**Hand-over note after the customer visit**

The customer is a small maker of driverless factory vehicles and sells through dealers. It wants a low-profile tow vehicle that follows floor tape, drives under a wheeled cart, raises a pin into the cart's catch plate and pulls the cart away. Plan on 200 a year.

**Carts**
- Up to 500 kg, always on their own wheels.
- Clear space under a cart: 210 mm high, 450 mm between the wheels.
- The catch plate takes a 30 mm pin. It is 8 mm thick and its underside is 210 mm above the floor.
- Carts often stand a few millimetres off their mark.

**Work**
- Pull 470 N in service. The pin must bear 785 N, applied 20 mm below its top.
- At least 30 m/min, with starts on a 2 % ramp.
- Stop within 0.25 m with a full cart, also downhill.
- Follow 30 mm magnetic tape round curves of 2 m radius.
- Dry, clean indoor floors with dips up to 5 mm.

**Vehicle**
- At most 1,850 mm long, for the parking bays, and 160 kg, for the dealers' tail lifts.
- 24 V on board, drawing no more than 580 W.
- People step on parked vehicles. The middle of the deck should bear a 90 kg person.
- It must stop for people and obstacles ahead, to ISO 3691-4.

**Service**
Dealers' fitters have hand tools and stands, but no press. They must be able to change the drive wheels, batteries and electronics.

**The maker's shop**
It works sheet metal and machines parts. At this volume it won't pay for dedicated press tools. Edges of anything longer than about 300 mm are finished by hand.

The designer's answer:

**What the cart asks of the floor**

I take 2 % rolling resistance, the 2 % ramp and a start at 0.55 m/s². A 500 kg cart then needs 500 × (0.04 × 9.81 + 0.55) = 471 N, which matches the brief. With about 143 kg of vehicle the wheels must give 643 × 0.94, or about 605 N. The cart's weight never reaches the vehicle, so grip is the scarce thing and the mass limit caps it.

**A swivelling drive, not a fixed pair**

Two fixed driven wheels with casters would be simpler. But the pin is 349 mm ahead of the axle. A cart dragging 20° off line puts 470 × sin 20° × 0.349 = 56 N m on the body. The wheels' whole steering effort is 2 × 307 N × 0.153 m = 94 N m, and it comes out of the pull.

So both driven wheels sit on one turntable that swivels 90° each way, steered by their speed difference. Two casters carry the nose and two fixed wheels the tail. The price is that the fixed wheels' side grip alone holds the heading.

**Fitting two motors between the wheels**

Each gearmotor with its brake is 192 mm long. Two end to end, plus two 44 mm wheels, make 472 mm, more than the 450 mm gap. I lay them side by side across the vehicle, one ahead of the axle and one behind. Each drives its wheel through module 2 spur gears, 44 to 44, in a milled aluminium case.

- Torque: 0.64 N m × 35 × 0.9 = 20 N m a wheel. On 130 mm wheels that gives 2 × 20 / 0.065 = 615 N.
- Speed: 86 rpm gives 35 m/min.
- Wheel bearings, 6204: at rated torque, straight ahead, weight, pull and gear force put about 2.2 kN on the outer one, against a static rating of about 6.5 kN.
- Swivel bearings, 6008, 23 mm between centres: 615 × 135 / 23 = 3.6 kN, against about 11 kN.

**Keeping the drive wheels pressed down**

On a rigid frame, a 5 mm dip would leave the drive wheels hanging between casters and tail wheels. Each wheel's bearing box therefore slides ±10 mm on two hardened 20 mm posts. Its spring is squeezed 45.5 mm at 9.3 N/mm, which is 423 N. With 9 kg of carrier and wheel, each tyre bears about 510 N.

The frame must outweigh those springs. Steel plates under nose and batteries, and a 13 kg steel beam over the tail wheels, supply the weight. They are plain laser-cut plate and sawn bar.

**A pin that waits for the hole**

A motor pushing the pin up directly would stall under a misplaced catch plate. Here a spring inside the bored pin lifts it, with 45 N at the top. A worm gearmotor's crank only presses it down. If the hole isn't there, the pin waits and rises when it comes. Pressing an unloaded pin down takes at most 87 N × 0.026 m = 2.3 N m of the motor's 4, and half a turn at 20 rpm takes 1.5 s.

The pin is C45, induction hardened, ground and chromed. It slides in two lined bushes 45 mm apart. At 785 N:

- the upper bush takes 785 × 94 / 44.7 = 1,650 N, or 2.8 MPa;
- the hollow pin sees 17 MPa;
- the two deck screws take about 290 N of tension each.

The raised pin reaches 233 mm, 15 mm above the catch plate. Lowered, it is level with its flange at 183 mm.

**Flat walls for a narrow body**

The two batteries side by side are 347 mm wide. A frame with 40 mm tubes along each side, at the widest body the carts allow beside the guide rollers, leaves 450 − 38 − 80 = 332 mm. I use two 6.35 mm S235 walls instead, with 357 mm between them and everything else in line behind the nose.

The walls and cross plates are laser cut. Tabs on the cross plates drop into blind holes in the walls and into slots elsewhere, so most of the frame sets itself for welding without large fixtures. Sheet thinner than its screw takes pressed-in nuts, thicker plate is tapped. Most long plates get a 0.3 mm edge break, brushed by hand; most small ones are tumbled. Round parts are turned. The only moulded part of our own is the rubber tyre, vulcanised on its hub.

**Power, stopping and cables**

Two 12 V, 28 Ah sealed batteries give 24 V. At rated load the drivers draw 22 A and the controls 1.9 A, so 23.9 × 24 = 574 W. The pin motor runs only at standstill.

The stop button, bumper strip, scanner and a controller watchdog drop one safety relay. It takes off the torque and lets the spring brakes close. They hold 2 × 0.5 × 35 / 0.9 / 0.065 = 598 N.

Six cables for motors, sensors and brakes run through the kingpin's 28 mm bore, on the swivel axis, where turning only twists them. Motors, drivers, bearings, casters, batteries and switches are bought.

**Building it and getting back in**

The frame is welded and coated first. The drive unit is built on the bench and goes in from below, held by six screws from above; casters and tail wheels follow. The pin unit drops in on its own deck plate. The batteries follow, then the covers and guide rollers.

A drive wheel comes off with six screws, and the gears are then behind one lid. With the drive unit lowered, long screws let the suspension springs go slack without a press.

**Check against the brief**

- Under the cart: met. The guide rollers are highest with the pin down, at 190 mm against 210, and widest, at 408 mm against 450.
- Length: met, 1,674 mm over the charging socket against 1,850.
- Mass: met. The pieces add up to about 143 kg against 160, and the wheel loads rest on that. Weigh the first one.
- Pin, 785 N and catch plate: met by calculation. C45 yields near 300 MPa, lined bushes bear 250 at rest, and M6 screws several kN.
- Carts off their mark: along the tape the pin waits for the hole; how slowly the vehicle must creep is to be tested. Not met sideways beyond the hole's play: the pin's 2 mm chamfer turns at most the spring's 65 N at that height sideways, and a full cart takes 0.02 × 500 × 9.81 = 98 N to roll. Can the catch plates have a cross slot?
- 470 N and ramp starts: to be tested. The margin is 10 N, and gear losses can use it up, so starts lean on the motors' peak torque. They need a floor friction of 605 / 1,020 = 0.59.
- Speed: met, 35 m/min against 30.
- Stopping: to be tested. Downhill, 0.583² / (2 × 0.93) = 0.18 m, plus about 0.06 m for a 0.1 s reaction. That 0.24 m counts on 2 % rolling resistance; under about 1.6 % it misses 0.25 m. So the controller must hold 30 m/min downhill: 0.22 m with none.
- Tape and 2 m curves: to be tested. A 16-point sensor on the turntable reads the tape. The tail wheels' side grip must hold the heading in the curve.
- 5 mm dips: met for the drive wheels, with 10 mm of travel; not met for the casters, which can hang at full pull, as noted below. Each drive tyre keeps 465 N, so a ramp start in a dip needs a friction of 0.65, also to be tested.
- 24 V and 580 W: to be measured. The margin is 6 W before the converter's losses, and a hard start would exceed it near full speed. So the controller caps the drivers' current to hold 580 W, which slows such starts. The cap is set on the first vehicle.
- 90 kg step: met by calculation at the middle cover's front edge. With no support between the screw seats, a 116 mm strip there would see 883 × 280 / 4 / (116 × 2.28² / 6) = 615 MPa, and DC01 yields at 280 or less. So two bearers stand on the bridge between the cables and cut the span to 90 mm, and the cover is S235: 883 × 90 / 4 / (116 × 2.28² / 6) = 198 MPa, against 235. Over the kingpin it isn't shown: the long bearers leave 197 mm clear, where the same strip would see 433 MPa. Closer bearers or a thicker cover must go in. The rest of the cover is to be tested.
- ISO 3691-4: not met. The scanner has no stated safety rating, and the 32 mm bumper strip cannot absorb a 180 mm stop. A safety-rated laser scanner must take its place, with a stop field longer than the stopping distance; its cost, room and current are to be worked out.
- Service: met for wheels, batteries and electronics, except the angle encoder: its pinion is pressed on, and a clamped one must replace it. Swivel bearings and ball bushes still need a press.
- 200 a year: the processes suit it; the tyre's mould is still to be priced.

Weak spots:

- Towing takes 470 × 0.213 / 0.964 = 104 N off casters that bear about 124 N. With both casters in a 5 mm dip, the drive springs take over another 2 × 9.3 × 3.7 × 0.75 = 52 N, so at full pull the casters can hang clear of the floor. They need at least 32 N more, from a thicker belly plate.
- The gear cases clear the floor by only 14.5 mm, or 9.5 mm beside a 5 mm dip.
- At full draw, 672 Wh would last little over an hour on paper, and clearly less in use, since lead-acid batteries give less at such a current. The customer must say how long it should run.

One I have closed is bare battery terminals. Pulling the plug cuts them off from the vehicle, but they stay live. So an ABS cover lies over all four and the fuse between them. It is glued under the battery clamp and comes off with it; the plug stays in reach ahead of it.

The model that follows still lacks the safety-rated scanner, the firmer cover, the heavier nose and the clamped encoder pinion, which must be in before we release it.

design.py (build123d, millimetres) builds the pieces and their assembly, and ends with product, the parts list, where each made piece names the folder of its shop programs. Its other words: bodies: what moves as one, the first standing still; joins: how the copies of a body hold; joints: a tree, each at 0 in the pose drawn; stops: copies that meet at the end of a range; loops: pins that close a linkage; couples: gears, screws, belts and cables; followers: pushed along until they touch; rolls: how it runs on the floor; springs: their two ends; cables: drawn only; order: each copy with the way it comes from, and how far; show: about six seconds of the product at work; along: threaded on before the wire is fixed; carries: the load of its use; yearly: how many are made in a year; spec: the ratings, loads, sizes and flows of such a product; drives: what moves each axis. Part 1 of 4:

FILE: design.py
"""Low-profile tunnel tow AGV: welded steel frame, swivelling differential drive unit, lifting tow pin.

Sizes are in the vehicle's coordinates: x runs from the bumper to the tail, and the left side is -y.
Plates of the frame keep these coordinates in their own plane and have one face at zero."""

import math

from build123d import *


# ---------------------------------------------------------------- stock
FOIL, THIN, COVER, SHEET, STRIP, PLATE, THICK, HEAVY, SLAB, DEEP_SLAB = 0.76, 1.52, 2.28, 3.04, 4.76, 6.35, 7.94, 9.53, 15.88, 19.05
BEND_R = 3.2
EDGE_BREAK, FINGER_D = 0.3, 12  # plates that a hand meets, and that are too long for the tumbler, are brushed at the bench
CLEAR = {3: 3.4, 4: 4.5, 5: 5.5, 6: 6.6, 8: 9}
PITCH = {3: 0.5, 4: 0.7, 5: 0.8, 6: 1, 8: 1.25}
SINK = {3: 6.72, 4: 8.96, 5: 11.2, 6: 13.44, 8: 17.92}  # ISO 10642 heads
CLINCH_HOLE = {4: 5.4, 5: 6.4, 6: 8.7}  # sheet that is thinner than its screw takes a clinch nut
SHOULDER_D, SHOULDER_THREAD, SHOULDER_L, BLOCK_SHOULDER_L = 8, 8, 8, 20  # M6 shoulder screws of the lid's stay and the pin's block


def both(x, y):
    """A place and its twin across the centre line, left side first."""
    return [(x, -y), (x, y)]


def four(x, y, dx, dy):
    return [(x + i * dx / 2, y + j * dy / 2) for i in (-1, 1) for j in (-1, 1)]


def about(at, holes):
    return [(at[0] + x, at[1] + y) for x, y in holes]


def ring(diameter, count, start=0):
    turns = [math.radians(start + 360 * k / count) for k in range(count)]
    return [(diameter / 2 * math.cos(a), diameter / 2 * math.sin(a)) for a in turns]


# ---------------------------------------------------------------- frame
LENGTH, HALF, HEIGHT, SKIRT = 1665, 185, 180, 25
INNER = HALF - PLATE
FLOOR_Z = 45
NOSE_X, NOSE_Z, BROW_X = 38, 58, 120
AXLE_X, WHEEL_D = 874, 130
AXLE_Z = WHEEL_D / 2
CASTER_ARCH_X, CASTER_ARCH_Z = 447, 91
ARCH_X0, ARCH_X1, ARCH_Z = 716, 1020, 148
SEAT_X0, SEAT_X1, SEAT_HOLE = 1150, 1222, 14  # notch for a second pair of guide rollers
KNOB_X0, KNOB_X1, KNOB_Z = 1476, 1514, 142  # notch at the battery clamp's knobs
TAIL_SKIRT_X, TAIL_Z = 1557, 155
SLING_X, SLING_Z, SLING_D = 626, 156, 27
WINDOW, WINDOW_SIZE = (1096, 75), (104, 64)
BLANK_SCREWS = about((1036, WINDOW[1]), both(0, 25))
SLOT, SLOT_SIZE = (1195, 76), (18, 52)  # in the left wall, for the main breaker's rocker
MAIN_BREAKER, ROCKER, ROCKER_HOLES = (19, 50, 40), (14, 30), both(0, 21)
BLANK_X0, BLANK_X1, BLANK_Z0, BLANK_Z1 = 1028, 1212, 34, 116
FRONT_BULK_X, PIN_BULK_X, DRIVE_BULK_X, BATTERY_BULK_X, TAIL_BULK_X = 441, 652, 1075, 1242, 1456
BRIDGE_Z = 153.5
BRIDGE_TOP = BRIDGE_Z + PLATE
GUSSET_XS = (706, 1023)
BEARER_X, BEARER_Y, BEARER_L = 910, 101, 280
FRONT_BEARER_X, FRONT_BEARER_Y, FRONT_BEARER_L, FRONT_BEARER_TABS = 710, 47.5, 100, (-30, 30)  # between the cables' lanes
COVER_POSTS, COVER_POST_W, COVER_GAP = both(1210, 42), 20, 0.6  # the gap takes two coats and the scatter of the welded frame
LEFT_LANE, RIGHT_LANE, MOTOR_LANE, SADDLE_XS = -80, 83, 30, (672, 1010)  # the cables' ways over the bridge
SADDLES = [(SADDLE_XS[0], LEFT_LANE), (SADDLE_XS[0], RIGHT_LANE), *both(SADDLE_XS[1], MOTOR_LANE)]
SADDLE_HOLES, SADDLE_FOOT = both(0, 16), 2
SADDLE_SCREWS = [(x, y + dy) for x, y in SADDLES for _, dy in SADDLE_HOLES]
GROMMET_HOLE, GROMMET_BORE, EYELET_HOLE, EYELET_BORE = 24, 18, 11, 7
FRONT_GROMMETS = [(-80, 125), (80, 125)]
CHARGE_Z = 118

# nose
BUMPER_Z, BUMPER_H, RAIL_T = 41, 32, 6
BUMPER_SCREWS = [(y, 31) for y in (-160, -55, 55, 160)]
BUMPER_LEAD = (138, 34)
PANEL_X, PANEL_R, PANEL_END = 90, 30, 126
LID_Z = 168
LID_UNDER = LID_Z - COVER
TRIM_H, TRIM_WALL, TRIM_SQUEEZE = 14, 2, 0.4
PANEL_TOP = LID_UNDER - TRIM_WALL + TRIM_SQUEEZE
HOOD_Z, HOOD_R, HOOD_X, HOOD_FOOT = 150, 43, 18, 72
SCANNER_Z = 111
SCANNER_SCREWS = four(0, SCANNER_Z - 4, 56, 44)
HOOD_SCREWS = both(-14, 10)  # from the front panel
STOP_AT, BEACON_AT, SELECTOR_AT, SOUNDER_AT = (-124, 117), (-136, 74), (-82, 130), (-58, 72)
KEY_AT, RESET_AT, GREEN_AT = (126, 98), (112, 132), [(100, 95), (100, 70)]
SMALL_FITTINGS = [SELECTOR_AT, SOUNDER_AT, KEY_AT, RESET_AT, *GREEN_AT]
PANEL_LEAD, PANEL_EYELET = (138, 76), 6.5
FLOOR_EYELETS = [(58, BUMPER_LEAD[0]), (60, 10), (140, 10), (140, -20)]
READER_X = 280
READER_SCREWS = four(READER_X, 0, 80, 60)
BELLY_X0, BELLY_X1, BELLY_HALF, BELLY_WINDOW, BELLY_CHANNEL = 110, 368, 175, (130, 110), 28
BELLY_SCREWS, BELLY_MOUTH = four(265, 0, 170, 330), 8.6  # the tapped holes are countersunk at their open ends

# lid
HINGE_X, HINGE_Y, HINGE_L, KNUCKLE_R, LEAF = 456, 102, 68, 4, 2
HINGE_Z = LID_UNDER - LEAF + KNUCKLE_R
HINGE_PITCH, STUD_DX, HINGE_DX = 44, -29, 18
LID_STUDS = [(HINGE_X + STUD_DX, y + d * HINGE_PITCH / 2) for y in (-HINGE_Y, HINGE_Y) for d in (-1, 1)]
HINGE_SCREWS = [(HINGE_X + HINGE_DX, y) for _, y in LID_STUDS]
LID_HALF, LID_OPEN = 177.5, 105
RIB_X0, RIB_X1, RIB_Y, RIB_H = 165, 428, 144, 12
LUG_SIZE, STAY_W, LID_SHIFT = 24, 22, 11
STAY_PIVOT, STAY_POST = (365, LID_UNDER - LUG_SIZE / 2), (310, LID_UNDER - LUG_SIZE / 2 - 3.5)  # x and z on the lid and on the wall
STAY_NOTCH = 6
STAY_Y = INNER - HEAVY - SHOULDER_L / 2
LATCHES, KEEPER_Z = both(143, 155), 152
KEEPER_X, KEEPER_FLAT, KEEPER_RAMP, KEEPER_RISE, KEEPER_H = LATCHES[0][0] + 3, 5, 12, 2, 10
LID_BUTTONS, START_AT, GAUGE_AT = both(115, 65), (120, -101), (115, 0)
DISPLAY_AT, DISPLAY_SIZE, DISPLAY_BODY, SCREEN_SIZE = (183, -82), (72, 116), (52, 100), (42, 78)
SPEAKER_AT, SPEAKER_SIZE = (318, 84), (76, 84)
RATING_AT, RATING_SIZE = (347, -112), (38, 90)
ANTENNA_SIZE, ANTENNA_WINDOW = (18, 18, 5), (22, 50)  # the antenna lies in an opening of the lid, under the plastic rating plate
RADIO_AT, JUNCTION_AT = (389, 0), (213, 15)
DISPLAY_HOLES, SPEAKER_HOLES, GAUGE_HOLES = four(0, 0, 62, 96), four(0, 0, 56, 56), both(0, 25)
RADIO_HOLES, JUNCTION_HOLES = [(-20, 0), (20, 0)], both(0, 10.5)
LID_SCREWS_BELOW = about(DISPLAY_AT, DISPLAY_HOLES) + about(SPEAKER_AT, SPEAKER_HOLES) + about(GAUGE_AT, GAUGE_HOLES)
LID_SCREWS_ABOVE = about(RADIO_AT, RADIO_HOLES) + about(JUNCTION_AT, JUNCTION_HOLES)

# decks
DECK_Z, DECK_X0, DECK_X1 = 177, 461, 651.5
DECK_UNDER = DECK_Z - PLATE
DECK_SCREWS, SLING_HOLES, CART_SENSOR_AT = both(523, 164), both(623, 161), (540, 72)
COVER_UNDER = HEIGHT - COVER
COVER_X0, COVER_X1, TONGUE_X, TONGUE_HALF = 654, 1168, 1215, 106
COVER_FRONT_SCREWS, COVER_REAR_SCREWS = both(668, 165), both(1091, 165) + both(1091, 122) + both(1128, 146)
COVER_LUG_W = 24  # under the rearmost pair
TAIL_TOP = TAIL_Z + THICK
TAIL_SCREWS = [(1525, 57 * k) for k in range(-2, 3)]
ROLLERS, ROLLER_D, ROLLER_H, ROLLER_LIFT = both(1622, 173), 62, 16, 13
ROLLER_BEARING, ROLLER_SKIRT = (8, 22, 7), 4  # 608
SOCKET_Z = 95

# casters
CASTER_X, CASTER_Y, CASTER_H, CASTER_D, TRAIL, CASTER_PLATE = 604, 146, 100, 75, 28, 3
CASTER_HOLES = four(0, 0, 76, 46)
CASTER_SCREWS = [p for at in both(CASTER_X, CASTER_Y) for p in about(at, CASTER_HOLES)]
REAR_X, REAR_Y, REAR_D = 1596, 132, 100  # wheels
BEAM_SIZE = (146.05, 334, 34.925)  # a length of 5 3/4 x 1 3/8 inch flat bar, between the rollers' screws
BEAM_X, BEAM_UNDER = KNOB_X1 + BEAM_SIZE[0] / 2, TAIL_Z - BEAM_SIZE[2]
REAR_HOLES = four(0, 0, 92, 48)
REAR_BOLTS = [p for at in both(REAR_X, REAR_Y) for p in about(at, REAR_HOLES)]

# batteries
BATTERY_SIZE = (175, 166, 125)  # the standard case of 12 V, 26 to 28 Ah blocks
BATTERY_Y, BATTERY_TAPER, PAD_T, BUFFER_T = 90.5, 1, 3, 6
BATTERY_X = (BATTERY_BULK_X + SHEET + TAIL_BULK_X) / 2
TRAY_L, TRAY_W, TRAY_Z = 206, 350, 18  # it lies 2.5 clear of each bulkhead
LEDGE_W, LEDGE_HALF, LEDGE_TABS = 26, 150, (-100, 100)
BATTERY_Z = FLOOR_Z + COVER + PAD_T
BATTERY_TOP = BATTERY_Z + BATTERY_SIZE[2]
TERMINAL_DX, TERMINAL_DY, TERMINAL_DROP, TERMINAL_H = -71, 65, 10, 6
TERMINAL_X, TERMINAL_Z = BATTERY_X + TERMINAL_DX, BATTERY_TOP - TERMINAL_DROP
TRAY_HOLES, LEDGE_HOLE, REAR_BELLY_W = four(0, 0, 186, 250), 8, 340  # M6, with room in the ledges for the welded frame's scatter
TRAY_SCREWS = about((BATTERY_X, 0), TRAY_HOLES)
CLAMP_KNOBS = both(1494, 165)
FOAM_SIZE, FOAM_FITTED, FOAM_X = (25, 40, 5), 3.3, 1424  # 60 N on each battery
CLAMP_UNDER = BATTERY_TOP + FOAM_FITTED
TERMINAL_COVER_X0, TERMINAL_COVER_X1, TERMINAL_COVER_HALF = 1250, 1452, 174  # from ahead of the cable lugs to the clamp's bend
# the batteries' connector stands on their bulkhead's front face, its plug uppermost
CONNECTOR_Y, CONNECTOR_Z, CONNECTOR_SIZE, CONNECTOR_LAP, CONNECTOR_POLES = -100, 69, (16, 37, 48), 15, 16
CONNECTOR_X, CONNECTOR_TOP = BATTERY_BULK_X - CONNECTOR_SIZE[0] / 2, CONNECTOR_Z + 2 * CONNECTOR_SIZE[2] - CONNECTOR_LAP
CONNECTOR_HOLES = [(-9.5, 24), (9.5, 24)]
CONNECTOR_SCREWS = about((CONNECTOR_Y, CONNECTOR_Z), CONNECTOR_HOLES)

# electrical bays
TRAY_AT, TRAY_SIZE, TRAY_LIFT = (298, 0), (270, 300), 8
TRAY_TOP = FLOOR_Z + TRAY_LIFT + COVER
TRAY_FEET = four(*TRAY_AT, 246, 276)
BOARD_AT, BOARD_SIZE, BOARD_T, STANDOFF_L = (250, 30), (120, 170), 1.6, 10
BOARD_HOLES = [(x, y) for x in (-54, 54) for y in (-79, 0, 79)]
BOARD_Z = TRAY_TOP - COVER + STANDOFF_L
FRONT_RAIL_AT, REAR_RAIL_AT, FRONT_RAIL_L, REAR_RAIL_L = (372, -70), (1158, 0), 156, 104
FRONT_RAIL_HOLES, REAR_RAIL_HOLES = (both(0, length / 2 - 8) for length in (FRONT_RAIL_L, REAR_RAIL_L))
RELAY_Y, CONTROL_BREAKER_Y, PIN_BREAKER_Y, CONVERTER_Y = -123, -90, -68, -36
CONTACTOR_Y, MINUS_Y = -14, 23
DRIVERS, DRIVER_SIZE = both(1166, 92), (118, 75, 34)
DRIVER_HOLES = four(0, 0, 109, 50)
DRIVER_SCREWS = [p for at in DRIVERS for p in about(at, DRIVER_HOLES)]
# sockets on the control board
FRONT_SOCKETS = {"reset": 67, "run": 41, "pin button": 27, "scanner": -16, "reader": -36, "sounder": -51, "selector": -63}
REAR_SOCKETS = {"tape": 66, "encoder": 49, "drivers": 33, "cart": 16, "pin up": -11, "crank": -23.5, "safety": -39.5, "pin motor": -54, "supply": -67}
SOCKETS = {**{n: (-50, y) for n, y in FRONT_SOCKETS.items()}, **{n: (50, y) for n, y in REAR_SOCKETS.items()},
           "lid": (0, 76), "beacon": (-30, -76), "pin breaker": (33, -70.5)}

# Tabs set most plates of the frame for welding; those at the side walls go into blind holes, so that nothing shows outside
WALL_TAB_HOLE = {SHEET: 6, PLATE: 10, HEAVY: 12}  # by the plate's thickness
WALL_TAB_W, WALL_TAB_L = {SHEET: 4.9, PLATE: 7.4, HEAVY: 6.9}, {SHEET: 2.8, PLATE: 1.8, HEAVY: 1.5}
WALL_TAB_DEPTH = {thickness: length + 0.2 for thickness, length in WALL_TAB_L.items()}
TAB_W, TAB_PLAY = 14, 0.3  # the others go into laser-cut slots
BULKHEAD_TABS = {FRONT_BULK_X: (100, 140), PIN_BULK_X: (118, 145), DRIVE_BULK_X: (128, 148), BATTERY_BULK_X: (60, 125), TAIL_BULK_X: (60, 125)}
FLOOR_TABS, BRIDGE_TABS, SHELF_TABS, DECK_TABS, BEARER_TABS, GUSSET_TAB = (150, 400), (680, 1050), (-30, 30), (-40, 40), (-100, 100), 22
WALL_HOLES = [(x + SHEET / 2, z, SHEET) for x, zs in BULKHEAD_TABS.items() for z in zs]
WALL_HOLES += [(x, FLOOR_Z - SHEET / 2, SHEET) for x in FLOOR_TABS] + [(x, BRIDGE_Z + PLATE / 2, PLATE) for x in BRIDGE_TABS]
WALL_HOLES += [(CASTER_X + x, CASTER_H + HEAVY / 2, HEAVY) for x in SHELF_TABS] + [(DECK_SCREWS[0][0] + x, DECK_UNDER - HEAVY / 2, HEAVY) for x in DECK_TABS]

# ---------------------------------------------------------------- tow pin, x and y from its axis
PIN_X, PIN_D, PIN_TOP, STROKE = 525, 30, 233, 50
FLANGE_D, FLANGE_H, FLANGE_PILOT, WIPER_D, WIPER_H = 80, 6, 40, 38, 4
PIN_PCD = 60
FLANGE_SCREWS, GUIDE_SCREWS = ring(PIN_PCD, 4), ring(PIN_PCD, 4, 45)
PIN_FRAME_SCREWS = four(0, 0, 72, 72)
GUIDE_D, GUIDE_FLANGE_D, GUIDE_FLANGE, SPIGOT_L = 42, 74, 6, 3
LEG_X, PIN_FRAME_HALF, FRONT_LEG_Z, REAR_LEG_Z = 55, 64, 25, 64
BLOCK_Z, BLOCK_H, BLOCK_X0, BLOCK_X1, BLOCK_HALF = 86, 18, -42, 34, 32
BLOCK_MID = BLOCK_Z + BLOCK_H / 2
PIN_BUFFER = (PIN_D, GUIDE_D, 5)  # a polyurethane washer on the block; it meets the guide's end and stops the rising pin
GUIDE_L = DECK_UNDER - BLOCK_Z - BLOCK_H - PIN_BUFFER[2]
PIN_BUSH = (PIN_D, 34, 20)  # ISO 3547, one at each end of the guide
PIN_BUSH_ZS = (DECK_UNDER + SPIGOT_L - PIN_BUSH[2], DECK_UNDER - GUIDE_L)
SHOULDER_Y, OVERRUN = 19, 2  # the slots run on past both ends of the stroke, and the follower lifts off the raised block
FOLLOWER_D, FOLLOWER_W, FOLLOWER_STUD, FOLLOWER_THREAD, THROW = 16, 11, 16, 8, (STROKE + OVERRUN) / 2  # cam follower CF6 (KR16)
CRANK_X, CRANK_Z = 35, BLOCK_Z + BLOCK_H + OVERRUN + FOLLOWER_D / 2 - THROW
WORM_HOLES = four(6, 0, 40, 28)  # face of the worm gearmotor
SWITCH_SIZE, SWITCH_PITCH, SWITCH_Z = (18, 28, 10), 16, BLOCK_Z + BLOCK_H - 5  # it sees the block for the last 5 of the rise
CRANK_SENSOR_R, CRANK_SENSOR_GAP, SENSOR_L = 44, 1.5, 30
PIN_BORE, PIN_BORE_L, ROD_D, ROD_L, ROD_Z, ROD_SEAT_W = 18, 120, 12.7, 120, 31, 60
PIN_FOOT_D, PIN_GROOVE_D, PIN_GROOVE_W, DOG_D, DOG_L, DOG_SCREW_L = 26, 22.5, 5.6, 5.5, 4, 20  # for two ISO 4028 M8 set screws
# 0.85 N/mm: it lifts the 12 N of pin and block with 45 N at the top and 87 N at the bottom, where its wire bears 800 MPa
PIN_SPRING_D, PIN_SPRING_WIRE, PIN_SPRING_FREE, PIN_SPRING_COILS = 17, 1.7, 228, 28
PIN_SPRING_L = BLOCK_Z + PIN_BORE_L - ROD_Z

# ---------------------------------------------------------------- drive unit, x and y from the kingpin
TABLE_Z, TRAVEL, SWING = 133, 10, 90
TABLE_TOP = TABLE_Z + HEAVY
KING_PILOT, KING_BORE, KING_FLANGE, KING_SHOULDER = 50, 28, 8, 11
KING_SCREWS, HUB_SCREWS = ring(76, 6, 30), ring(94, 6, 30)
SWIVEL_BEARING, SWIVEL_GAP, HUB_D, HUB_FLANGE = (40, 68, 15), 8, 80, 8  # 6008
UPPER_BEARING_Z = BRIDGE_Z - KING_SHOULDER - SWIVEL_BEARING[2]
LOWER_BEARING_Z = UPPER_BEARING_Z - SWIVEL_GAP - SWIVEL_BEARING[2]
FINE_MODULE, KING_TEETH, PINION_TEETH, PINION_W, FINE_LASH = 1, 100, 56, 6, 0.1  # the encoder turns 321 degrees from lock to lock
ENCODER_X = -FINE_MODULE * (KING_TEETH + PINION_TEETH) / 2
ENCODER_HOLES = both(0, 10)
STOP_R, STOP_HEAD = 115, 13
STOP_ANGLE = math.radians(SWING) + 2 * math.asin(STOP_HEAD / 2 / STOP_R)
SWING_STOPS = both(-STOP_R * math.cos(STOP_ANGLE), STOP_R * math.sin(STOP_ANGLE))
BRACKET_X, BRACKET_SCREWS = -146, both(-124, 26)
TAPE_SIZE, TAPE_Z, TAPE_HOLES = (22, 180, 40), 25, both(0, 30)
POST_X, POST_Y, POST_D, POST_PILOT = 40, 78, 19.99, 14
POSTS = [(x, y) for y in (-POST_Y, POST_Y) for x in (-POST_X, POST_X)]
POST_FLANGE_D, POST_FLANGE, POST_FLANGE_HOLES = 38, 7, ring(29, 4, 45)  # four M5 keep it shut to 108 N m; a post is asked 50 at most
POST_FLANGE_SCREWS = [p for at in POSTS for p in about(at, POST_FLANGE_HOLES)]
TIE_RIM, TIE_WINDOW = 14, 70  # the tie plate beyond the posts, and its hole for the lock nut's socket
BOX_DOWN, BOX_UP, TOWER_X, TOWER_IN, SEAT_UP = 30, TABLE_Z - POST_FLANGE - TRAVEL - AXLE_Z, 22, 58, 27  # the bearing box under and over the axle
BUSH_D, BUSH_L, BUSH_INSET = 28, 30, 1  # linear ball bush KH2030; two on each post, each with 620 N of its 1010 at the full pull
BUSH_ZS = (AXLE_Z - BOX_DOWN + BUSH_INSET, AXLE_Z + BOX_UP - BUSH_INSET - BUSH_L)
SPRING_D, SPRING_WIRE, SPRING_FREE, SPRING_COILS = 40, 4, 96, 6  # 9.3 N/mm, 423 N as fitted: each wheel bears 510 N, and 465 N in a 5 mm dip
SPRING_Z, SPRING_SEAT = AXLE_Z + SEAT_UP, SPRING_D + 1
SPRING_L = TABLE_TOP - SPRING_Z
# along the axle, outward from the centre line
BOX_IN, BOX_OUT, BOX_HALF = 46, 100, 56
WHEEL_BEARING, BEARING_IN, BEARING_OUT, RACE_CLEAR = (20, 47, 14), 51, 89, 41  # 6204
CASE_T, CASE_WALL, CASE_R, POCKET_R, CASE_CORNER = 26, 10, 50.5, 47.5, 12
MODULE, TEETH, GEAR_W, GEAR_HUB, LASH = 2, 44, 14, 6, 0.15
MOTOR_X = -MODULE * TEETH
GEAR_IN = 105
GEAR_OUT = GEAR_IN + GEAR_HUB + GEAR_W
GEAR_BORE, KEY_SIZE = 22, (6, 6, 16)
MOTOR_SHAFT_D, MOTOR_SHAFT_L, MOTOR_KEY, MOTOR_KEY_L, MOTOR_PILOT, MOTOR_L = 14, 35, 5, 25, 50, 192  # 60 mm planetary reducer, its shaft from the face
MOTOR_GEAR_OUT, CAP_D = BOX_OUT + MOTOR_SHAFT_L + 0.5, 32
BOX_SCREWS = four(0, 0, 42, 42)
MOTOR_HOLES = ring(70, 4, 45)  # 60 mm planetary reducer face
CASE_LID_SCREWS = [(x, y) for x in (41, MOTOR_X / 2, MOTOR_X - 41) for y in (-41, 41)]
SHAFT_IN, SHAFT_D, WEB_IN, WHEEL_IN, WHEEL_W = 52, 46, 160, 131, 44
RIM_D, WHEEL_PILOT, LIP_SQUEEZE = 104, 16, 1.2
WHEEL_SCREWS = ring(34, 6, 30)


# ================================================================ sketches
def outline(corners, plane=Plane.XY):
    """A closed outline through corners (u, v) or (u, v, radius)."""
    with BuildSketch(plane) as sketch:
        Polygon(*[c[:2] for c in corners], align=None)
        for u, v, radius in (c for c in corners if len(c) > 2):
            fillet(sketch.vertices().sort_by_distance((u, v))[0], radius)
    return sketch.sketch


def mirrored(half):
    """The corners of one side, then their twins across the centre line."""
    return half + [(c[0], -c[1], *c[2:]) for c in reversed(half)]


def bent(path, thickness, plane, radius=BEND_R):
    """The section of a sheet with square bends: path is one face, the metal lies to its left."""
    ways = [Vector(*b) - Vector(*a) for a, b in zip(path, path[1:])]
    lefts = [Vector(-w.Y, w.X).normalized() * thickness for w in ways]
    face, back = [path[0]], [tuple(Vector(*path[0]) + lefts[0])[:2]]
    for k, corner in enumerate(path[1:-1]):
        outside = ways[k].cross(ways[k + 1]).Z > 0
        face.append((*corner, radius + thickness * outside))
        back.append((*tuple(Vector(*corner) + lefts[k] + lefts[k + 1])[:2], radius + thickness * (not outside)))
    return outline(face + [path[-1], tuple(Vector(*path[-1]) + lefts[-1])[:2]] + back[::-1], plane)


def chamfered(profile):
    """A turned profile of (diameter, z) or (diameter, z, chamfer) as plain (radius, z) points."""
    points = [Vector(p[0] / 2, p[1]) for p in profile]
    out = []
    for k, p in enumerate(profile):
        neighbours = (points[k - 1], points[(k + 1) % len(points)]) if len(p) > 2 else ()
        out += [points[k] + (n - points[k]).normalized() * p[2] for n in neighbours] or [points[k]]
    return [(round(p.X, 4), round(p.Y, 4)) for p in out]


def turned(profile):
    return outline(chamfered(profile), Plane.XZ)


def teeth(module, count, backlash, z=0):
    """An involute spur gear of 20 degrees, one tooth on +x."""
    pitch_r = module * count / 2
    base_r, root_r, tip_r = pitch_r * math.cos(math.radians(20)), pitch_r - 1.25 * module, pitch_r + module

    def involute(r):
        return math.tan(math.acos(base_r / r)) - math.acos(base_r / r)

    def flank(r, tooth, side):
        a = 2 * math.pi * tooth / count + side * ((math.pi * module - backlash * 2) / 4 / pitch_r + involute(pitch_r) - involute(r))
        return r * math.cos(a), r * math.sin(a)

    edges = []
    for k in range(count):
        edges.append(Edge.make_three_point_arc(*(flank(r, k, -1) for r in (root_r, pitch_r, tip_r))))
        edges.append(Edge.make_three_point_arc(flank(tip_r, k, -1), flank(tip_r, k, 0), flank(tip_r, k, 1)))
        edges.append(Edge.make_three_point_arc(*(flank(r, k, 1) for r in (tip_r, pitch_r, root_r))))
        edges.append(Edge.make_three_point_arc(flank(root_r, k, 1), flank(root_r, k + 0.5, 0), flank(root_r, k + 1, -1)))
    return Pos(0, 0, z) * Face(Wire(edges))


ON = (Align.CENTER, Align.CENTER, Align.MIN)
UNDER = (Align.CENTER, Align.CENTER, Align.MAX)
UP, DOWN, FORE, AFT, LEFT, RIGHT = (0, 0, 1), (0, 0, -1), (-1, 0, 0), (1, 0, 0), (0, -1, 0), (0, 1, 0)


def facing(x, y, z, way):
    """A place whose z axis points that way; sideways, its y axis points up."""
    across = (1, 0, 0) if way[2] else (-way[1], way[0], 0)
    return Plane((x, y, z), across, way).location


def on(points, z, way=UP):
    return [facing(x, y, z, way) for x, y in points]


def across(x, points, way):
    return [facing(x, y, z, way) for y, z in points]


def break_edges(sheet, thickness, size):
    """Chamfers both faces of the sheet being built: its outline, its windows and the holes that a finger enters. Size 0 leaves it as cut."""
    if size:
        broad = [face for face in sheet.faces() if 2 * face.area > thickness * sum(edge.length for edge in face.edges())]
        edges = [edge for face in broad for edge in face.edges()]
        rims = [edge for edge in edges if edges.count(edge) == 1]
        chamfer([edge for edge in rims if not edge.is_closed or 2 * edge.radius > FINGER_D], size)


# ================================================================ welded frame
def wall_tabs(xs, z, thickness):
    """Where a level plate's tabs meet both side walls."""
    return [(x, y, z + thickness / 2) for x in xs for y in (-INNER, INNER)]


def bulkhead_tabs(x):
    with BuildPart() as tabs:
        with Locations(*[(SHEET / 2, y, z) for z in BULKHEAD_TABS[x] for y in (-INNER, INNER)]):
            Box(SHEET, 2 * WALL_TAB_L[SHEET], WALL_TAB_W[SHEET])
    return tabs.part


def drilled_hole(diameter, depth):
    """A blind hole under z = 0, with the drill's point."""
    with BuildPart() as hole:
        revolve(turned([(0, 0), (diameter, 0), (diameter, -depth), (0, -depth - 0.3 * diameter)]))
    return hole.part


def wall_plate():
    with BuildPart() as wall:
        extrude(outline([
            (NOSE_X, SKIRT, 2), (CASTER_ARCH_X, SKIRT, 8), (CASTER_ARCH_X, CASTER_ARCH_Z, 25), (ARCH_X0, CASTER_ARCH_Z, 25),
            (ARCH_X0, ARCH_Z, 20), (ARCH_X1, ARCH_Z, 20), (ARCH_X1, SKIRT, 10), (SEAT_X1, SKIRT, 8), (SEAT_X1, FLOOR_Z, 3),
            (KNOB_X1 - 6, FLOOR_Z, 3), (KNOB_X1 - 6, FLOOR_Z + 7, 3), (TAIL_SKIRT_X, FLOOR_Z + 7, 3), (TAIL_SKIRT_X, SKIRT, 5),
            (LENGTH - COVER, SKIRT, 20), (LENGTH - COVER, TAIL_Z, 2), (KNOB_X1, TAIL_Z, 2), (KNOB_X1, KNOB_Z, 6), (KNOB_X0, KNOB_Z, 6),
            (KNOB_X0, HEIGHT, 3), (SEAT_X1, HEIGHT, 3), (SEAT_X1, ARCH_Z, 3), (SEAT_X0, ARCH_Z, 3), (SEAT_X0, HEIGHT, 3),
            (BROW_X, HEIGHT, 3), (BROW_X, NOSE_Z, 25), (NOSE_X, NOSE_Z, 2)], Plane.XZ), PLATE, dir=RIGHT)
        with BuildSketch(Plane.XZ):
            with Locations((SLING_X, SLING_Z)):
                Circle(SLING_D / 2)
            with Locations(WINDOW):
                RectangleRounded(*WINDOW_SIZE, 3)
            with Locations(*BLANK_SCREWS):
                Circle(CLEAR[4] / 2)
        extrude(amount=-PLATE, mode=Mode.SUBTRACT)
        for x, z, thickness in WALL_HOLES:
            with Locations(facing(x, PLATE, z, RIGHT)):
                add(drilled_hole(WALL_TAB_HOLE[thickness], WALL_TAB_DEPTH[thickness]), mode=Mode.SUBTRACT)
    return wall.part


def make_side_wall(edge_break=EDGE_BREAK):
    with BuildPart() as wall:
        add(wall_plate())
        with BuildSketch(Plane.XZ):
            with Locations(SLOT):
                RectangleRounded(*SLOT_SIZE, 3)
        extrude(amount=-PLATE, mode=Mode.SUBTRACT)
        break_edges(wall, PLATE, edge_break)
    return wall.part


def make_right_wall(edge_break=EDGE_BREAK):
    with BuildPart() as wall:
        add(wall_plate())
        mirror(about=Plane.XZ, mode=Mode.REPLACE)
        break_edges(wall, PLATE, edge_break)
    return wall.part


def make_window_blank():
    """Closes the side wall's window from inside, set by two screws and stitched on; the left one carries the main breaker."""
    with BuildPart() as blank:
        with BuildSketch(Plane.XZ):
            with Locations(((BLANK_X0 + BLANK_X1) / 2, (BLANK_Z0 + BLANK_Z1) / 2)):
                RectangleRounded(BLANK_X1 - BLANK_X0, BLANK_Z1 - BLANK_Z0, 3)
            with Locations(SLOT):
                RectangleRounded(ROCKER[0] + 1, ROCKER[1] + 1, 1, mode=Mode.SUBTRACT)
            for places, diameter in ((about(SLOT, ROCKER_HOLES), CLEAR[3]), (BLANK_SCREWS, CLINCH_HOLE[4])):
                with Locations(*places):
                    Circle(diameter / 2, mode=Mode.SUBTRACT)
        extrude(amount=-COVER)
    return blank.part


def make_bumper_carrier(edge_break=EDGE_BREAK):
    with BuildPart() as carrier:
        with BuildSketch(Plane.YZ):
            with Locations((0, (SKIRT + NOSE_Z) / 2)):
                Rectangle(2 * INNER, NOSE_Z - SKIRT)
            with Locations(*BUMPER_SCREWS):
                Circle(CLEAR[5] / 2, mode=Mode.SUBTRACT)
            with Locations(BUMPER_LEAD):
                Circle(EYELET_BORE / 2, mode=Mode.SUBTRACT)
        extrude(amount=STRIP)
        break_edges(carrier, STRIP, edge_break)
    return carrier.part


def make_nose_floor(edge_break=EDGE_BREAK):
    with BuildPart() as floor:
        extrude(outline(mirrored([(NOSE_X + STRIP, INNER), (FRONT_BULK_X + SHEET, INNER)])), SHEET, dir=DOWN)
        with Locations(*wall_tabs(FLOOR_TABS, -SHEET, SHEET)):
            Box(WALL_TAB_W[SHEET], 2 * WALL_TAB_L[SHEET], SHEET)
        with Locations(*FLOOR_EYELETS):
            Hole(EYELET_HOLE / 2)
        with Locations(*BELLY_SCREWS):
            Hole(CLEAR[8] / 2)
        with Locations(*READER_SCREWS):
            Hole(CLEAR[4] / 2)
        with Locations(*TRAY_FEET):
            Hole(CLINCH_HOLE[4] / 2)
        break_edges(floor, SHEET, edge_break)
    return floor.part


def make_belly_plate(edge_break=EDGE_BREAK):
    # its 9 kg under the nose let the springs load the drive wheels, and keep the casters down against the cart's pull
    front, rear, side = READER_X - BELLY_WINDOW[0] / 2, READER_X + BELLY_WINDOW[0] / 2, BELLY_WINDOW[1] / 2
    with BuildPart() as plate:
        half = [(rear, side, 8), (front, side, 8), (front, BELLY_CHANNEL, 5), (BELLY_X0, BELLY_CHANNEL, 5), (BELLY_X0, BELLY_HALF, 8), (BELLY_X1, BELLY_HALF, 8)]
        extrude(outline(mirrored(half)), SLAB, dir=DOWN)
        with Locations(*TRAY_FEET[:2]):
            Hole(16 / 2)
        with Locations(*on(BELLY_SCREWS, -SLAB, DOWN)):
            CounterSinkHole(8 / 2, BELLY_MOUTH / 2, counter_sink_angle=90)
        break_edges(plate, SLAB, edge_break)
    return plate.part


def make_front_panel():
    with BuildPart() as panel:
        path = [(PANEL_END, INNER), (PANEL_X, INNER), (PANEL_X, -INNER), (PANEL_END, -INNER)]
        extrude(bent(path, COVER, Plane.XY.offset(FLOOR_Z), PANEL_R - COVER), PANEL_TOP - FLOOR_Z, dir=UP)
        for places, diameter in (([STOP_AT, BEACON_AT], 22.3), (SMALL_FITTINGS, 16.2), (SCANNER_SCREWS, CLEAR[4]), ([PANEL_LEAD], PANEL_EYELET)):
            with Locations(*across(PANEL_X, places, FORE)):
                Hole(diameter / 2, COVER)
    return panel.part


def make_latch_keeper():
    # the latch's cam runs up its ramp and draws the lid down on the trim
    with BuildPart() as keeper:
        extrude(outline([(-KEEPER_FLAT, 0), (0, 0), (KEEPER_RAMP, KEEPER_RISE), (KEEPER_RAMP, KEEPER_H, 2), (-KEEPER_FLAT, KEEPER_H, 2)], Plane.XZ), HEAVY / 2, both=True)
    return keeper.part


def make_front_bulkhead(edge_break=EDGE_BREAK):
    # two tabs carry the lid's hinges
    top, tab = LID_UNDER - LEAF, HINGE_L + 2
    with BuildPart() as bulkhead:
        section = bent([(HINGE_X + 28 - FRONT_BULK_X, top), (0, top), (0, FLOOR_Z)], SHEET, Plane.XZ)
        extrude(section, INNER, both=True)
        with BuildSketch(Plane.YZ):
            with Locations((0, top)):
                Rectangle(2 * INNER, 24)
            with Locations((-HINGE_Y, top), (HINGE_Y, top)):
                Rectangle(tab, 24, mode=Mode.SUBTRACT)
            with Locations(*FRONT_GROMMETS):
                Circle(GROMMET_HOLE / 2)
        extrude(amount=50, mode=Mode.SUBTRACT)
        add(bulkhead_tabs(FRONT_BULK_X))
        with Locations(*[(x - FRONT_BULK_X, y, top) for x, y in HINGE_SCREWS]):
            Hole(CLINCH_HOLE[4] / 2, SHEET)
        break_edges(bulkhead, SHEET, edge_break)
    return bulkhead.part


def make_pin_bulkhead(edge_break=EDGE_BREAK):
    # two tabs carry the middle cover; the cables pass between them
    with BuildPart() as bulkhead:
        extrude(bent([(26, COVER_UNDER), (0, COVER_UNDER), (0, CASTER_H)], SHEET, Plane.XZ), INNER, both=True)
        with Locations((0, 0, BRIDGE_TOP)):
            Box(80, 2 * 140, 30, align=ON, mode=Mode.SUBTRACT)
        add(bulkhead_tabs(PIN_BULK_X))
        with Locations(*[(x - PIN_BULK_X, y, COVER_UNDER) for x, y in COVER_FRONT_SCREWS]):
            Hole(CLINCH_HOLE[5] / 2, SHEET)
        break_edges(bulkhead, SHEET, edge_break)
    return bulkhead.part


def make_drive_bulkhead(edge_break=EDGE_BREAK):
    with BuildPart() as bulkhead:
        extrude(bent([(26, COVER_UNDER), (0, COVER_UNDER), (0, FLOOR_Z)], SHEET, Plane.XZ), INNER, both=True)
        with Locations((0, 0, BRIDGE_TOP)):
            Box(80, 2 * 108, 30, align=ON, mode=Mode.SUBTRACT)
        with Locations(*[(x - DRIVE_BULK_X + COVER_LUG_W / 2, y, COVER_UNDER) for x, y in COVER_REAR_SCREWS[-2:]]):
            Box(2 * COVER_LUG_W, COVER_LUG_W, SHEET, align=(Align.MAX, Align.CENTER, Align.MAX))
        with Locations((0, -INNER, BLANK_Z1 + 4), (0, INNER, BLANK_Z1 + 4)):
            Box(20, 12, 100, align=UNDER, mode=Mode.SUBTRACT)
        add(bulkhead_tabs(DRIVE_BULK_X))
        with Locations(*[(x - DRIVE_BULK_X, y, COVER_UNDER) for x, y in COVER_REAR_SCREWS]):
            Hole(CLINCH_HOLE[5] / 2, SHEET)
        break_edges(bulkhead, SHEET, edge_break)
    return bulkhead.part


def make_battery_bulkhead(edge_break=EDGE_BREAK):
    with BuildPart() as bulkhead:
        with BuildSketch(Plane.YZ):
            with Locations((0, FLOOR_Z)):
                Rectangle(2 * INNER, 95, align=(Align.CENTER, Align.MIN))
            with Locations((0, CHARGE_Z)):
                Circle(GROMMET_HOLE / 2, mode=Mode.SUBTRACT)
            with Locations(*CONNECTOR_SCREWS):
                Circle(3 / 2, mode=Mode.SUBTRACT)
            with Locations(*[(y, FLOOR_Z) for y in LEDGE_TABS]):
                Rectangle(TAB_W, SHEET, align=(Align.CENTER, Align.MAX))
        extrude(amount=SHEET)
        add(bulkhead_tabs(BATTERY_BULK_X))
        break_edges(bulkhead, SHEET, edge_break)
    return bulkhead.part


def make_tail_bulkhead(edge_break=EDGE_BREAK):
    """Its flange takes the battery clamp's knobs."""
    with BuildPart() as bulkhead:
        extrude(bent([(KNOB_X1 - 4 - TAIL_BULK_X, KNOB_Z), (0, KNOB_Z), (0, SKIRT)], SHEET, Plane.XZ), INNER, both=True)
        with Locations(facing(0, 0, CHARGE_Z, FORE)):
            Hole(GROMMET_HOLE / 2, SHEET)
        with Locations(*[(SHEET / 2, y, FLOOR_Z - SHEET / 2) for y in LEDGE_TABS]):
            Box(SHEET, TAB_W + TAB_PLAY, SHEET + TAB_PLAY, mode=Mode.SUBTRACT)
        add(bulkhead_tabs(TAIL_BULK_X))
        with Locations(*[(x - TAIL_BULK_X, y, KNOB_Z) for x, y in CLAMP_KNOBS]):
            Hole(CLINCH_HOLE[6] / 2, SHEET)
        break_edges(bulkhead, SHEET, edge_break)
    return bulkhead.part


def make_tray_ledge():
    # carries the battery tray's rear end
    with BuildPart() as ledge:
        extrude(outline(mirrored([(-LEDGE_W, LEDGE_HALF, 4), (0, LEDGE_HALF)])), SHEET, dir=DOWN)
        with Locations(*[(SHEET / 2, y) for y in LEDGE_TABS]):
            Box(SHEET, TAB_W, SHEET, align=UNDER)
        with Locations(*about((-TAIL_BULK_X, 0), TRAY_SCREWS[2:])):
            Hole(LEDGE_HOLE / 2)
    return ledge.part


def make_deck_ledge():
    with BuildPart() as ledge:
        extrude(outline([(-58, 0), (58, 0), (58, 29, 5), (-58, 29, 5)]), HEAVY, dir=DOWN)
        with Locations(*[(x, 0) for x in DECK_TABS]):
            Box(WALL_TAB_W[HEAVY], 2 * WALL_TAB_L[HEAVY], HEAVY, align=UNDER)
        with Locations((0, INNER - DECK_SCREWS[1][1])):
            Hole(6 / 2)
    return ledge.part


def make_caster_shelf():
    with BuildPart() as shelf:
        Box(2 * (PIN_BULK_X - CASTER_X), 2 * (INNER - CASTER_Y), HEAVY, align=ON)
        with Locations(*[(x, CASTER_Y - INNER) for x in SHELF_TABS]):
            Box(WALL_TAB_W[HEAVY], 2 * WALL_TAB_L[HEAVY], HEAVY, align=ON)
        with Locations(*CASTER_HOLES):
            Hole(8 / 2)
    return shelf.part


def make_bridge(edge_break=EDGE_BREAK):
    # carries the kingpin over the drive bay
    with BuildPart() as bridge:
        extrude(outline(mirrored([(PIN_BULK_X + SHEET - AXLE_X, INNER), (DRIVE_BULK_X - AXLE_X, INNER)])), PLATE, dir=UP)
        with Locations(*wall_tabs([x - AXLE_X for x in BRIDGE_TABS], 0, PLATE)):
            Box(WALL_TAB_W[PLATE], 2 * WALL_TAB_L[PLATE], PLATE)
        with BuildSketch():
            Circle(KING_PILOT / 2 + 0.15)
            with Locations(*four(0, 0, 190, 274)):
                RectangleRounded(70, 50, 15)
            with Locations(*[p for x in BEARER_TABS for p in both(BEARER_X + x - AXLE_X, BEARER_Y)],
                           *[p for x in FRONT_BEARER_TABS for p in both(FRONT_BEARER_X + x - AXLE_X, FRONT_BEARER_Y)]):
                Rectangle(TAB_W + TAB_PLAY, STRIP + TAB_PLAY)
            with Locations(*[p for x in GUSSET_XS for p in both(x - AXLE_X, INNER - GUSSET_TAB)]):
                Rectangle(STRIP + TAB_PLAY, TAB_W + TAB_PLAY)
        extrude(amount=PLATE, mode=Mode.SUBTRACT)
        with Locations(*on(KING_SCREWS, PLATE)):
            CounterSinkHole(CLEAR[6] / 2, SINK[6] / 2, counter_sink_angle=90)
        with Locations(*SWING_STOPS):
            Hole(CLEAR[8] / 2)
        with Locations(*about((-AXLE_X, 0), SADDLE_SCREWS)):
            Hole(4 / 2)
        break_edges(bridge, PLATE, edge_break)
    return bridge.part


def make_cover_bearer():
    # stands on the bridge, just under the middle cover, and carries it when it is stepped on
    with BuildPart() as bearer:
        high, half = round(COVER_UNDER - BRIDGE_TOP - COVER_GAP, 1), BEARER_L / 2
        extrude(outline([(-half, 0), (half, 0), (half, high, 5), (-half, high, 5)], Plane.XZ), STRIP / 2, both=True)
        with Locations(*[(x, 0) for x in BEARER_TABS]):
            Box(TAB_W, STRIP, 6, align=UNDER)
    return bearer.part


def make_front_bearer():
    # stands on the bridge between the cables, and carries the middle cover's front edge likewise
    with BuildPart() as bearer:
        high, half = round(COVER_UNDER - BRIDGE_TOP - COVER_GAP, 1), FRONT_BEARER_L / 2
        extrude(outline([(-half, 0), (half, 0), (half, high, 3), (-half, high, 3)], Plane.XZ), STRIP / 2, both=True)
        with Locations(*[(x, 0) for x in FRONT_BEARER_TABS]):
            Box(TAB_W, STRIP, 6, align=UNDER)
    return bearer.part


def make_cover_post():
    # stands on the driver floor, and carries the middle cover's tongue likewise
    with BuildPart() as post:
        high, half = round(COVER_UNDER - FLOOR_Z - COVER_GAP, 1), COVER_POST_W / 2
        extrude(outline([(-half, 0), (half, 0), (half, high, 3), (-half, high, 3)], Plane.YZ), STRIP / 2, both=True)
        Box(STRIP, TAB_W, SHEET, align=UNDER)
    return post.part


def make_gusset():
    with BuildPart() as gusset:
        extrude(outline([(0, 0), (43, 0), (43, -56, 8), (0, -56)], Plane.YZ), STRIP / 2, both=True)
        with Locations((0, GUSSET_TAB)):
            Box(STRIP, TAB_W, 6, align=ON)
    return gusset.part


def make_driver_floor(edge_break=EDGE_BREAK):
    # its rear edge reaches under the battery bulkhead and carries the battery tray's front end
    with BuildPart() as floor:
        edge, rear = INNER - 6, BATTERY_BULK_X + SHEET
        extrude(outline(mirrored([(DRIVE_BULK_X, edge), (rear, edge), (rear, LEDGE_HALF, 2), (rear + LEDGE_W, LEDGE_HALF, 4)])), SHEET, dir=DOWN)
        with BuildSketch():
            with Locations(*[(rear - SHEET / 2, y) for y in LEDGE_TABS]):
                Rectangle(SHEET + TAB_PLAY, TAB_W + TAB_PLAY)
            with Locations(*COVER_POSTS):
                Rectangle(STRIP + TAB_PLAY, TAB_W + TAB_PLAY)
        extrude(amount=-SHEET, mode=Mode.SUBTRACT)
        with Locations(*DRIVER_SCREWS, *about(REAR_RAIL_AT, REAR_RAIL_HOLES)):
            Hole(CLINCH_HOLE[4] / 2)
        with Locations(*TRAY_SCREWS[:2]):
            Hole(LEDGE_HOLE / 2)
        break_edges(floor, SHEET, edge_break)
    return floor.part


def make_roller_seat():
    """The shelf in the side wall's notch, tapped for a second pair of guide rollers."""
    with BuildPart() as seat:
        half = (SEAT_X1 - SEAT_X0) / 2
        extrude(outline([(-half, 0), (half, 0), (half, 2 * SEAT_HOLE - 2, 6), (-half, 2 * SEAT_HOLE - 2, 6)]), THICK, dir=DOWN)
        with Locations((0, SEAT_HOLE)):
            Hole(8 / 2)
    return seat.part


def make_wheel_plate(edge_break=EDGE_BREAK):
    with BuildPart() as plate:
        extrude(outline(mirrored([(KNOB_X1, HALF, 2), (LENGTH - 6, HALF, 2)])), THICK, dir=UP)
        with Locations(*REAR_BOLTS):
            Hole(CLEAR[8] / 2)
        with Locations(*ROLLERS):
            Hole(8 / 2)
        with Locations(*TAIL_SCREWS):
            Hole(4 / 2)
        break_edges(plate, THICK, edge_break)
    return plate.part


def make_wheel_beam():
    # bolted under the wheel plate, it carries both rear wheels; its 13 kg give them the grip that holds the heading
    with BuildPart() as beam:
        Box(*BEAM_SIZE, align=UNDER)
        with Locations(*about((-BEAM_X, 0), REAR_BOLTS)):
            Hole(8 / 2)
    return beam.part


# ================================================================ covers
def make_scanner_hood():
    with BuildPart() as hood:
        extrude(bent([(0, HOOD_FOOT), (0, HOOD_Z), (HOOD_X - PANEL_X, HOOD_Z)], COVER, Plane.XZ), HOOD_R, both=True)
        with BuildSketch():
            with Locations((HOOD_X - PANEL_X + HOOD_R, 0)):
                Rectangle(HOOD_R + 1, 2 * HOOD_R + 2, align=(Align.MAX, Align.CENTER))
                Circle(HOOD_R, mode=Mode.SUBTRACT)
        extrude(amount=HOOD_Z, mode=Mode.SUBTRACT)
        with Locations(*across(0, SCANNER_SCREWS, AFT)):
            Hole(CLEAR[4] / 2, COVER)
        with Locations(*on(HOOD_SCREWS, HOOD_Z)):
            Hole(CLEAR[3] / 2, COVER)
    return hood.part


def make_lid(edge_break=EDGE_BREAK):
    with BuildPart() as lid:
        front, grip = PANEL_X + 1, PANEL_X - 12
        half = [(front, 52, 3), (grip, 58, 3), (grip, 122, 3), (front, 128, 3), (front, LID_HALF, PANEL_R - 1), (HINGE_X - KNUCKLE_R - 0.5, LID_HALF, 2)]
        extrude(outline(mirrored(half)), COVER, dir=UP)
        with BuildSketch():
            with Locations(DISPLAY_AT):
                RectangleRounded(DISPLAY_BODY[0] + 1, DISPLAY_BODY[1] + 1, 2)
            with Locations(RATING_AT):
                RectangleRounded(*ANTENNA_WINDOW, 3)
        extrude(amount=COVER, mode=Mode.SUBTRACT)
        for places, diameter in ((LATCHES, 19.2), (LID_BUTTONS, 12.2), ([START_AT], 16.2), ([GAUGE_AT, SPEAKER_AT], 9),
                                 (LID_SCREWS_BELOW + LID_SCREWS_ABOVE, CLEAR[3]), (LID_STUDS, 4)):
            with Locations(*places):
                Hole(diameter / 2)
        break_edges(lid, COVER, edge_break)
    return lid.part


def make_lid_rib():
    with BuildPart() as rib:
        extrude(outline([(RIB_X0, 0), (RIB_X0, -RIB_H, 8), (RIB_X1, -RIB_H, 8), (RIB_X1, 0)], Plane.XZ), SHEET / 2, both=True)
    return rib.part


def make_stay_lug():
    with BuildPart() as lug:
        with BuildSketch():
            RectangleRounded(LUG_SIZE, LUG_SIZE, 2)
        extrude(amount=-HEAVY)
        Hole(6 / 2)
    return lug.part


HINGE_LINE = Axis((HINGE_X, 0, HINGE_Z), RIGHT)

STAY_SHUT, STAY_OPEN = (Vector(STAY_POST[0], 0, STAY_POST[1]) - Vertex(STAY_PIVOT[0], 0, STAY_PIVOT[1]).rotate(HINGE_LINE, angle).center() for angle in (0, LID_OPEN))


def make_lid_stay():
    # at the end of its slot it drops onto the wall's screw and locks the lid open; lifted by a finger, it lets the lid shut
    # the gap in its lower rail goes over that screw as the lid is fitted
    near, far, slot = round(STAY_SHUT.length) - LID_SHIFT, round(STAY_OPEN.length, 1), SHOULDER_D + 0.3
    with BuildPart() as stay:
        with BuildSketch():
            with Locations((far / 2, 0)):
                SlotCenterToCenter(far, STAY_W)
            with Locations((far, STAY_NOTCH / 2)):
                SlotCenterToCenter(STAY_NOTCH, STAY_W, rotation=90)
                SlotCenterToCenter(STAY_NOTCH, slot, rotation=90, mode=Mode.SUBTRACT)
            with Locations(((near + far) / 2, 0)):
                SlotCenterToCenter(far - near, slot, mode=Mode.SUBTRACT)
            with Locations((near - slot / 2, 0)):
                Rectangle(LID_SHIFT + 2.5, STAY_W, align=(Align.MIN, Align.MAX), mode=Mode.SUBTRACT)
            Circle(slot / 2, mode=Mode.SUBTRACT)
        extrude(amount=PLATE / 2, both=True)
    return stay.part


def make_rating_plate():
    with BuildPart() as plate:
        with BuildSketch():
            RectangleRounded(*RATING_SIZE, 2)
        extrude(amount=FOIL)
    return plate.part


def make_pin_deck(edge_break=EDGE_BREAK):
    with BuildPart() as deck:
        extrude(outline(mirrored([(DECK_X0 - PIN_X, LID_HALF, 2), (DECK_X1 - PIN_X, LID_HALF, 2)])), PLATE, dir=DOWN)
        Hole(FLANGE_PILOT / 2)
        with Locations(*about((-PIN_X, 0), SLING_HOLES)):
            Hole(21 / 2)
        with Locations(*about((-PIN_X, 0), DECK_SCREWS), *PIN_FRAME_SCREWS):
            CounterSinkHole(CLEAR[6] / 2, SINK[6] / 2, counter_sink_angle=90)
        for places, thread in ((FLANGE_SCREWS, 5), (GUIDE_SCREWS, 6), (about((-PIN_X, 0), [CART_SENSOR_AT]), 8)):
            with Locations(*places):
                Hole(thread / 2)
        break_edges(deck, PLATE, edge_break)
    return deck.part


def make_middle_cover(edge_break=EDGE_BREAK):
    with BuildPart() as cover:
        half = [(COVER_X0, LID_HALF, 2), (SEAT_X0, LID_HALF, 2), (COVER_X1, LID_HALF - 18, 3), (COVER_X1, TONGUE_HALF, 6), (TONGUE_X, TONGUE_HALF - 30, 8)]
        extrude(outline(mirrored(half)), COVER, dir=UP)
        with Locations(*COVER_FRONT_SCREWS, *COVER_REAR_SCREWS):
            Hole(CLEAR[5] / 2)
        break_edges(cover, COVER, edge_break)
    return cover.part


def make_tail_cover(edge_break=EDGE_BREAK):
    with BuildPart() as cover:
        extrude(bent([(LENGTH, FLOOR_Z - TAIL_TOP), (LENGTH, COVER), (KNOB_X0 - 8, COVER)], COVER, Plane.XZ), HALF, both=True)
        with BuildSketch():
            with Locations(*both(KNOB_X0, HALF)):
                RectangleRounded(2 * (KNOB_X1 - KNOB_X0), 2 * 38, 6)
        extrude(amount=COVER, mode=Mode.SUBTRACT)
        for places, diameter in ((REAR_BOLTS, 16), (ROLLERS, CLEAR[8]), (TAIL_SCREWS, CLEAR[4])):
            with Locations(*places):
                Hole(diameter / 2, COVER)
        with Locations(facing(LENGTH, 0, SOCKET_Z - TAIL_TOP, AFT)):
            Hole(22.3 / 2, COVER)  # charging socket
        break_edges(cover, COVER, edge_break)
    return cover.part


ROLLER_SEAT, ROLLER_LIP = ROLLER_BEARING[1] - 0.08, ROLLER_SKIRT + ROLLER_BEARING[2]  # pressed onto its bearing, and kept there by a circlip
CIRCLIP_GROOVE, CIRCLIP_GROOVE_W, CIRCLIP_T = 23, 1.1, 1  # DIN 472, 22 x 1
GUIDE_ROLLER = [(ROLLER_SEAT, 0, 0.5), (ROLLER_D, 0, 3), (ROLLER_D, ROLLER_H, 3), (17, ROLLER_H, 1), (17, ROLLER_LIP), (ROLLER_SEAT, ROLLER_LIP)]
ROLLER_SPACER = [(8.2, 0, 0.2), (12, 0, 0.2), (12, ROLLER_LIFT, 0.2), (8.2, ROLLER_LIFT, 0.2)]


def make_guide_roller():
    with BuildPart() as roller:
        revolve(turned(GUIDE_ROLLER))
        with Locations((0, 0, ROLLER_SKIRT)):
            Cylinder(CIRCLIP_GROOVE / 2, CIRCLIP_GROOVE_W, align=UNDER, mode=Mode.SUBTRACT)
    return roller.part


def make_roller_spacer():
    with BuildPart() as spacer:
        revolve(turned(ROLLER_SPACER))
    return spacer.part


# ================================================================ batteries and electrical bays
def make_battery_tray(edge_break=EDGE_BREAK):
    """Lies on a ledge at each end; its two skirts stiffen it."""
    width, low = TRAY_W / 2, TRAY_Z - FLOOR_Z
    with BuildPart() as tray:
        extrude(bent([(width, low), (width, COVER), (-width, COVER), (-width, low)], COVER, Plane.YZ), TRAY_L / 2, both=True)
        with Locations(*TRAY_HOLES):
            Hole(CLEAR[6] / 2)
        break_edges(tray, COVER, edge_break)
    return tray.part


def make_rear_belly_plate(edge_break=EDGE_BREAK):
    # takes the tray's screws under the ledges; its 10 kg keep the rear wheels down when the brakes stop the cart
    with BuildPart() as plate:
        with BuildSketch():
            RectangleRounded(TRAY_L, REAR_BELLY_W, 8)
        extrude(amount=-DEEP_SLAB)
        with Locations(*TRAY_HOLES):
            Hole(6 / 2)
        break_edges(plate, DEEP_SLAB, edge_break)
    return plate.part


def make_battery_pad():
    with BuildPart() as pad:
        with BuildSketch():
            RectangleRounded(TRAY_L - 2, TRAY_W - 13, 4)
            with Locations(*[(math.copysign(TRAY_L / 2, x), y) for x, y in TRAY_HOLES]):
                SlotCenterToCenter(TRAY_L - 2 * TRAY_HOLES[-1][0], 14, mode=Mode.SUBTRACT)
        extrude(amount=PAD_T)
    return pad.part


def make_battery_buffer():
    # lies on the pad, between the batteries and at their ends
    with BuildPart() as buffer:
        with BuildSketch():
            RectangleRounded(TRAY_L - 2, 2 * (TRAY_HOLES[1][1] - 10), 2)
            with Locations(*both(0, BATTERY_Y)):
                RectangleRounded(*(size + 1 for size in BATTERY_SIZE[:2]), 4, mode=Mode.SUBTRACT)
        extrude(amount=BUFFER_T)
    return buffer.part


def make_battery_clamp(edge_break=EDGE_BREAK):
    """Presses a foam pad on each battery; its two ears go under the knobs."""
    web, top, ear = TAIL_BULK_X + 4, CLAMP_UNDER - KNOB_Z, 12
    with BuildPart() as clamp:
        extrude(bent([(FOAM_X - FOAM_SIZE[0] / 2 - 0.5, top), (web, top), (web, 0), (KNOB_X1 - 6, 0)], SHEET, Plane.XZ), CLAMP_KNOBS[1][1] + ear, both=True)
        with Locations((KNOB_X0, 0, 10)):
            Box(100, 2 * (CLAMP_KNOBS[1][1] - ear), 20, align=UNDER, mode=Mode.SUBTRACT)
        with Locations(*CLAMP_KNOBS):
            Hole(7 / 2, SHEET)
        break_edges(clamp, SHEET, edge_break)
    return clamp.part


def make_terminal_cover(edge_break=EDGE_BREAK):
    # insulates the batteries' terminals from above; it is glued under the clamp, whose foam pads pass through its windows
    with BuildPart() as cover:
        extrude(outline(mirrored([(TERMINAL_COVER_X0, TERMINAL_COVER_HALF, 6), (TERMINAL_COVER_X1, TERMINAL_COVER_HALF, 6)])), COVER, dir=DOWN)
        with BuildSketch():
            with Locations(*both(FOAM_X, BATTERY_Y)):
                RectangleRounded(FOAM_SIZE[0] + 8, FOAM_SIZE[1] + 8, 3)
        extrude(amount=-COVER, mode=Mode.SUBTRACT)
        break_edges(cover, COVER, edge_break)
    return cover.part


def make_electrical_tray():
    with BuildPart() as tray:
        with BuildSketch():
            with Locations(TRAY_AT):
                RectangleRounded(*TRAY_SIZE, 8)
        extrude(amount=-COVER)
        for places, diameter in ((TRAY_FEET, CLEAR[4]), (about(BOARD_AT, BOARD_HOLES), 4.2), (about(FRONT_RAIL_AT, FRONT_RAIL_HOLES), CLINCH_HOLE[4])):
            with Locations(*places):
                Hole(diameter / 2)
    return tray.part


def make_control_board():
    with BuildPart() as board:
        with BuildSketch():
            Rectangle(*BOARD_SIZE)
            with Locations(*BOARD_HOLES):
                Circle(3.2 / 2, mode=Mode.SUBTRACT)
        extrude(amount=BOARD_T)
    return board.part


# ================================================================ tow pin
PIN_L = PIN_TOP - BLOCK_Z
PIN_GROUND_D = PIN_D - 0.05
TOW_PIN = [(0, 0), (PIN_FOOT_D - 0.05, 0, 1), (PIN_FOOT_D - 0.05, BLOCK_H), (PIN_GROUND_D, BLOCK_H, 0.5), (PIN_GROUND_D, PIN_L, 2), (0, PIN_L)]
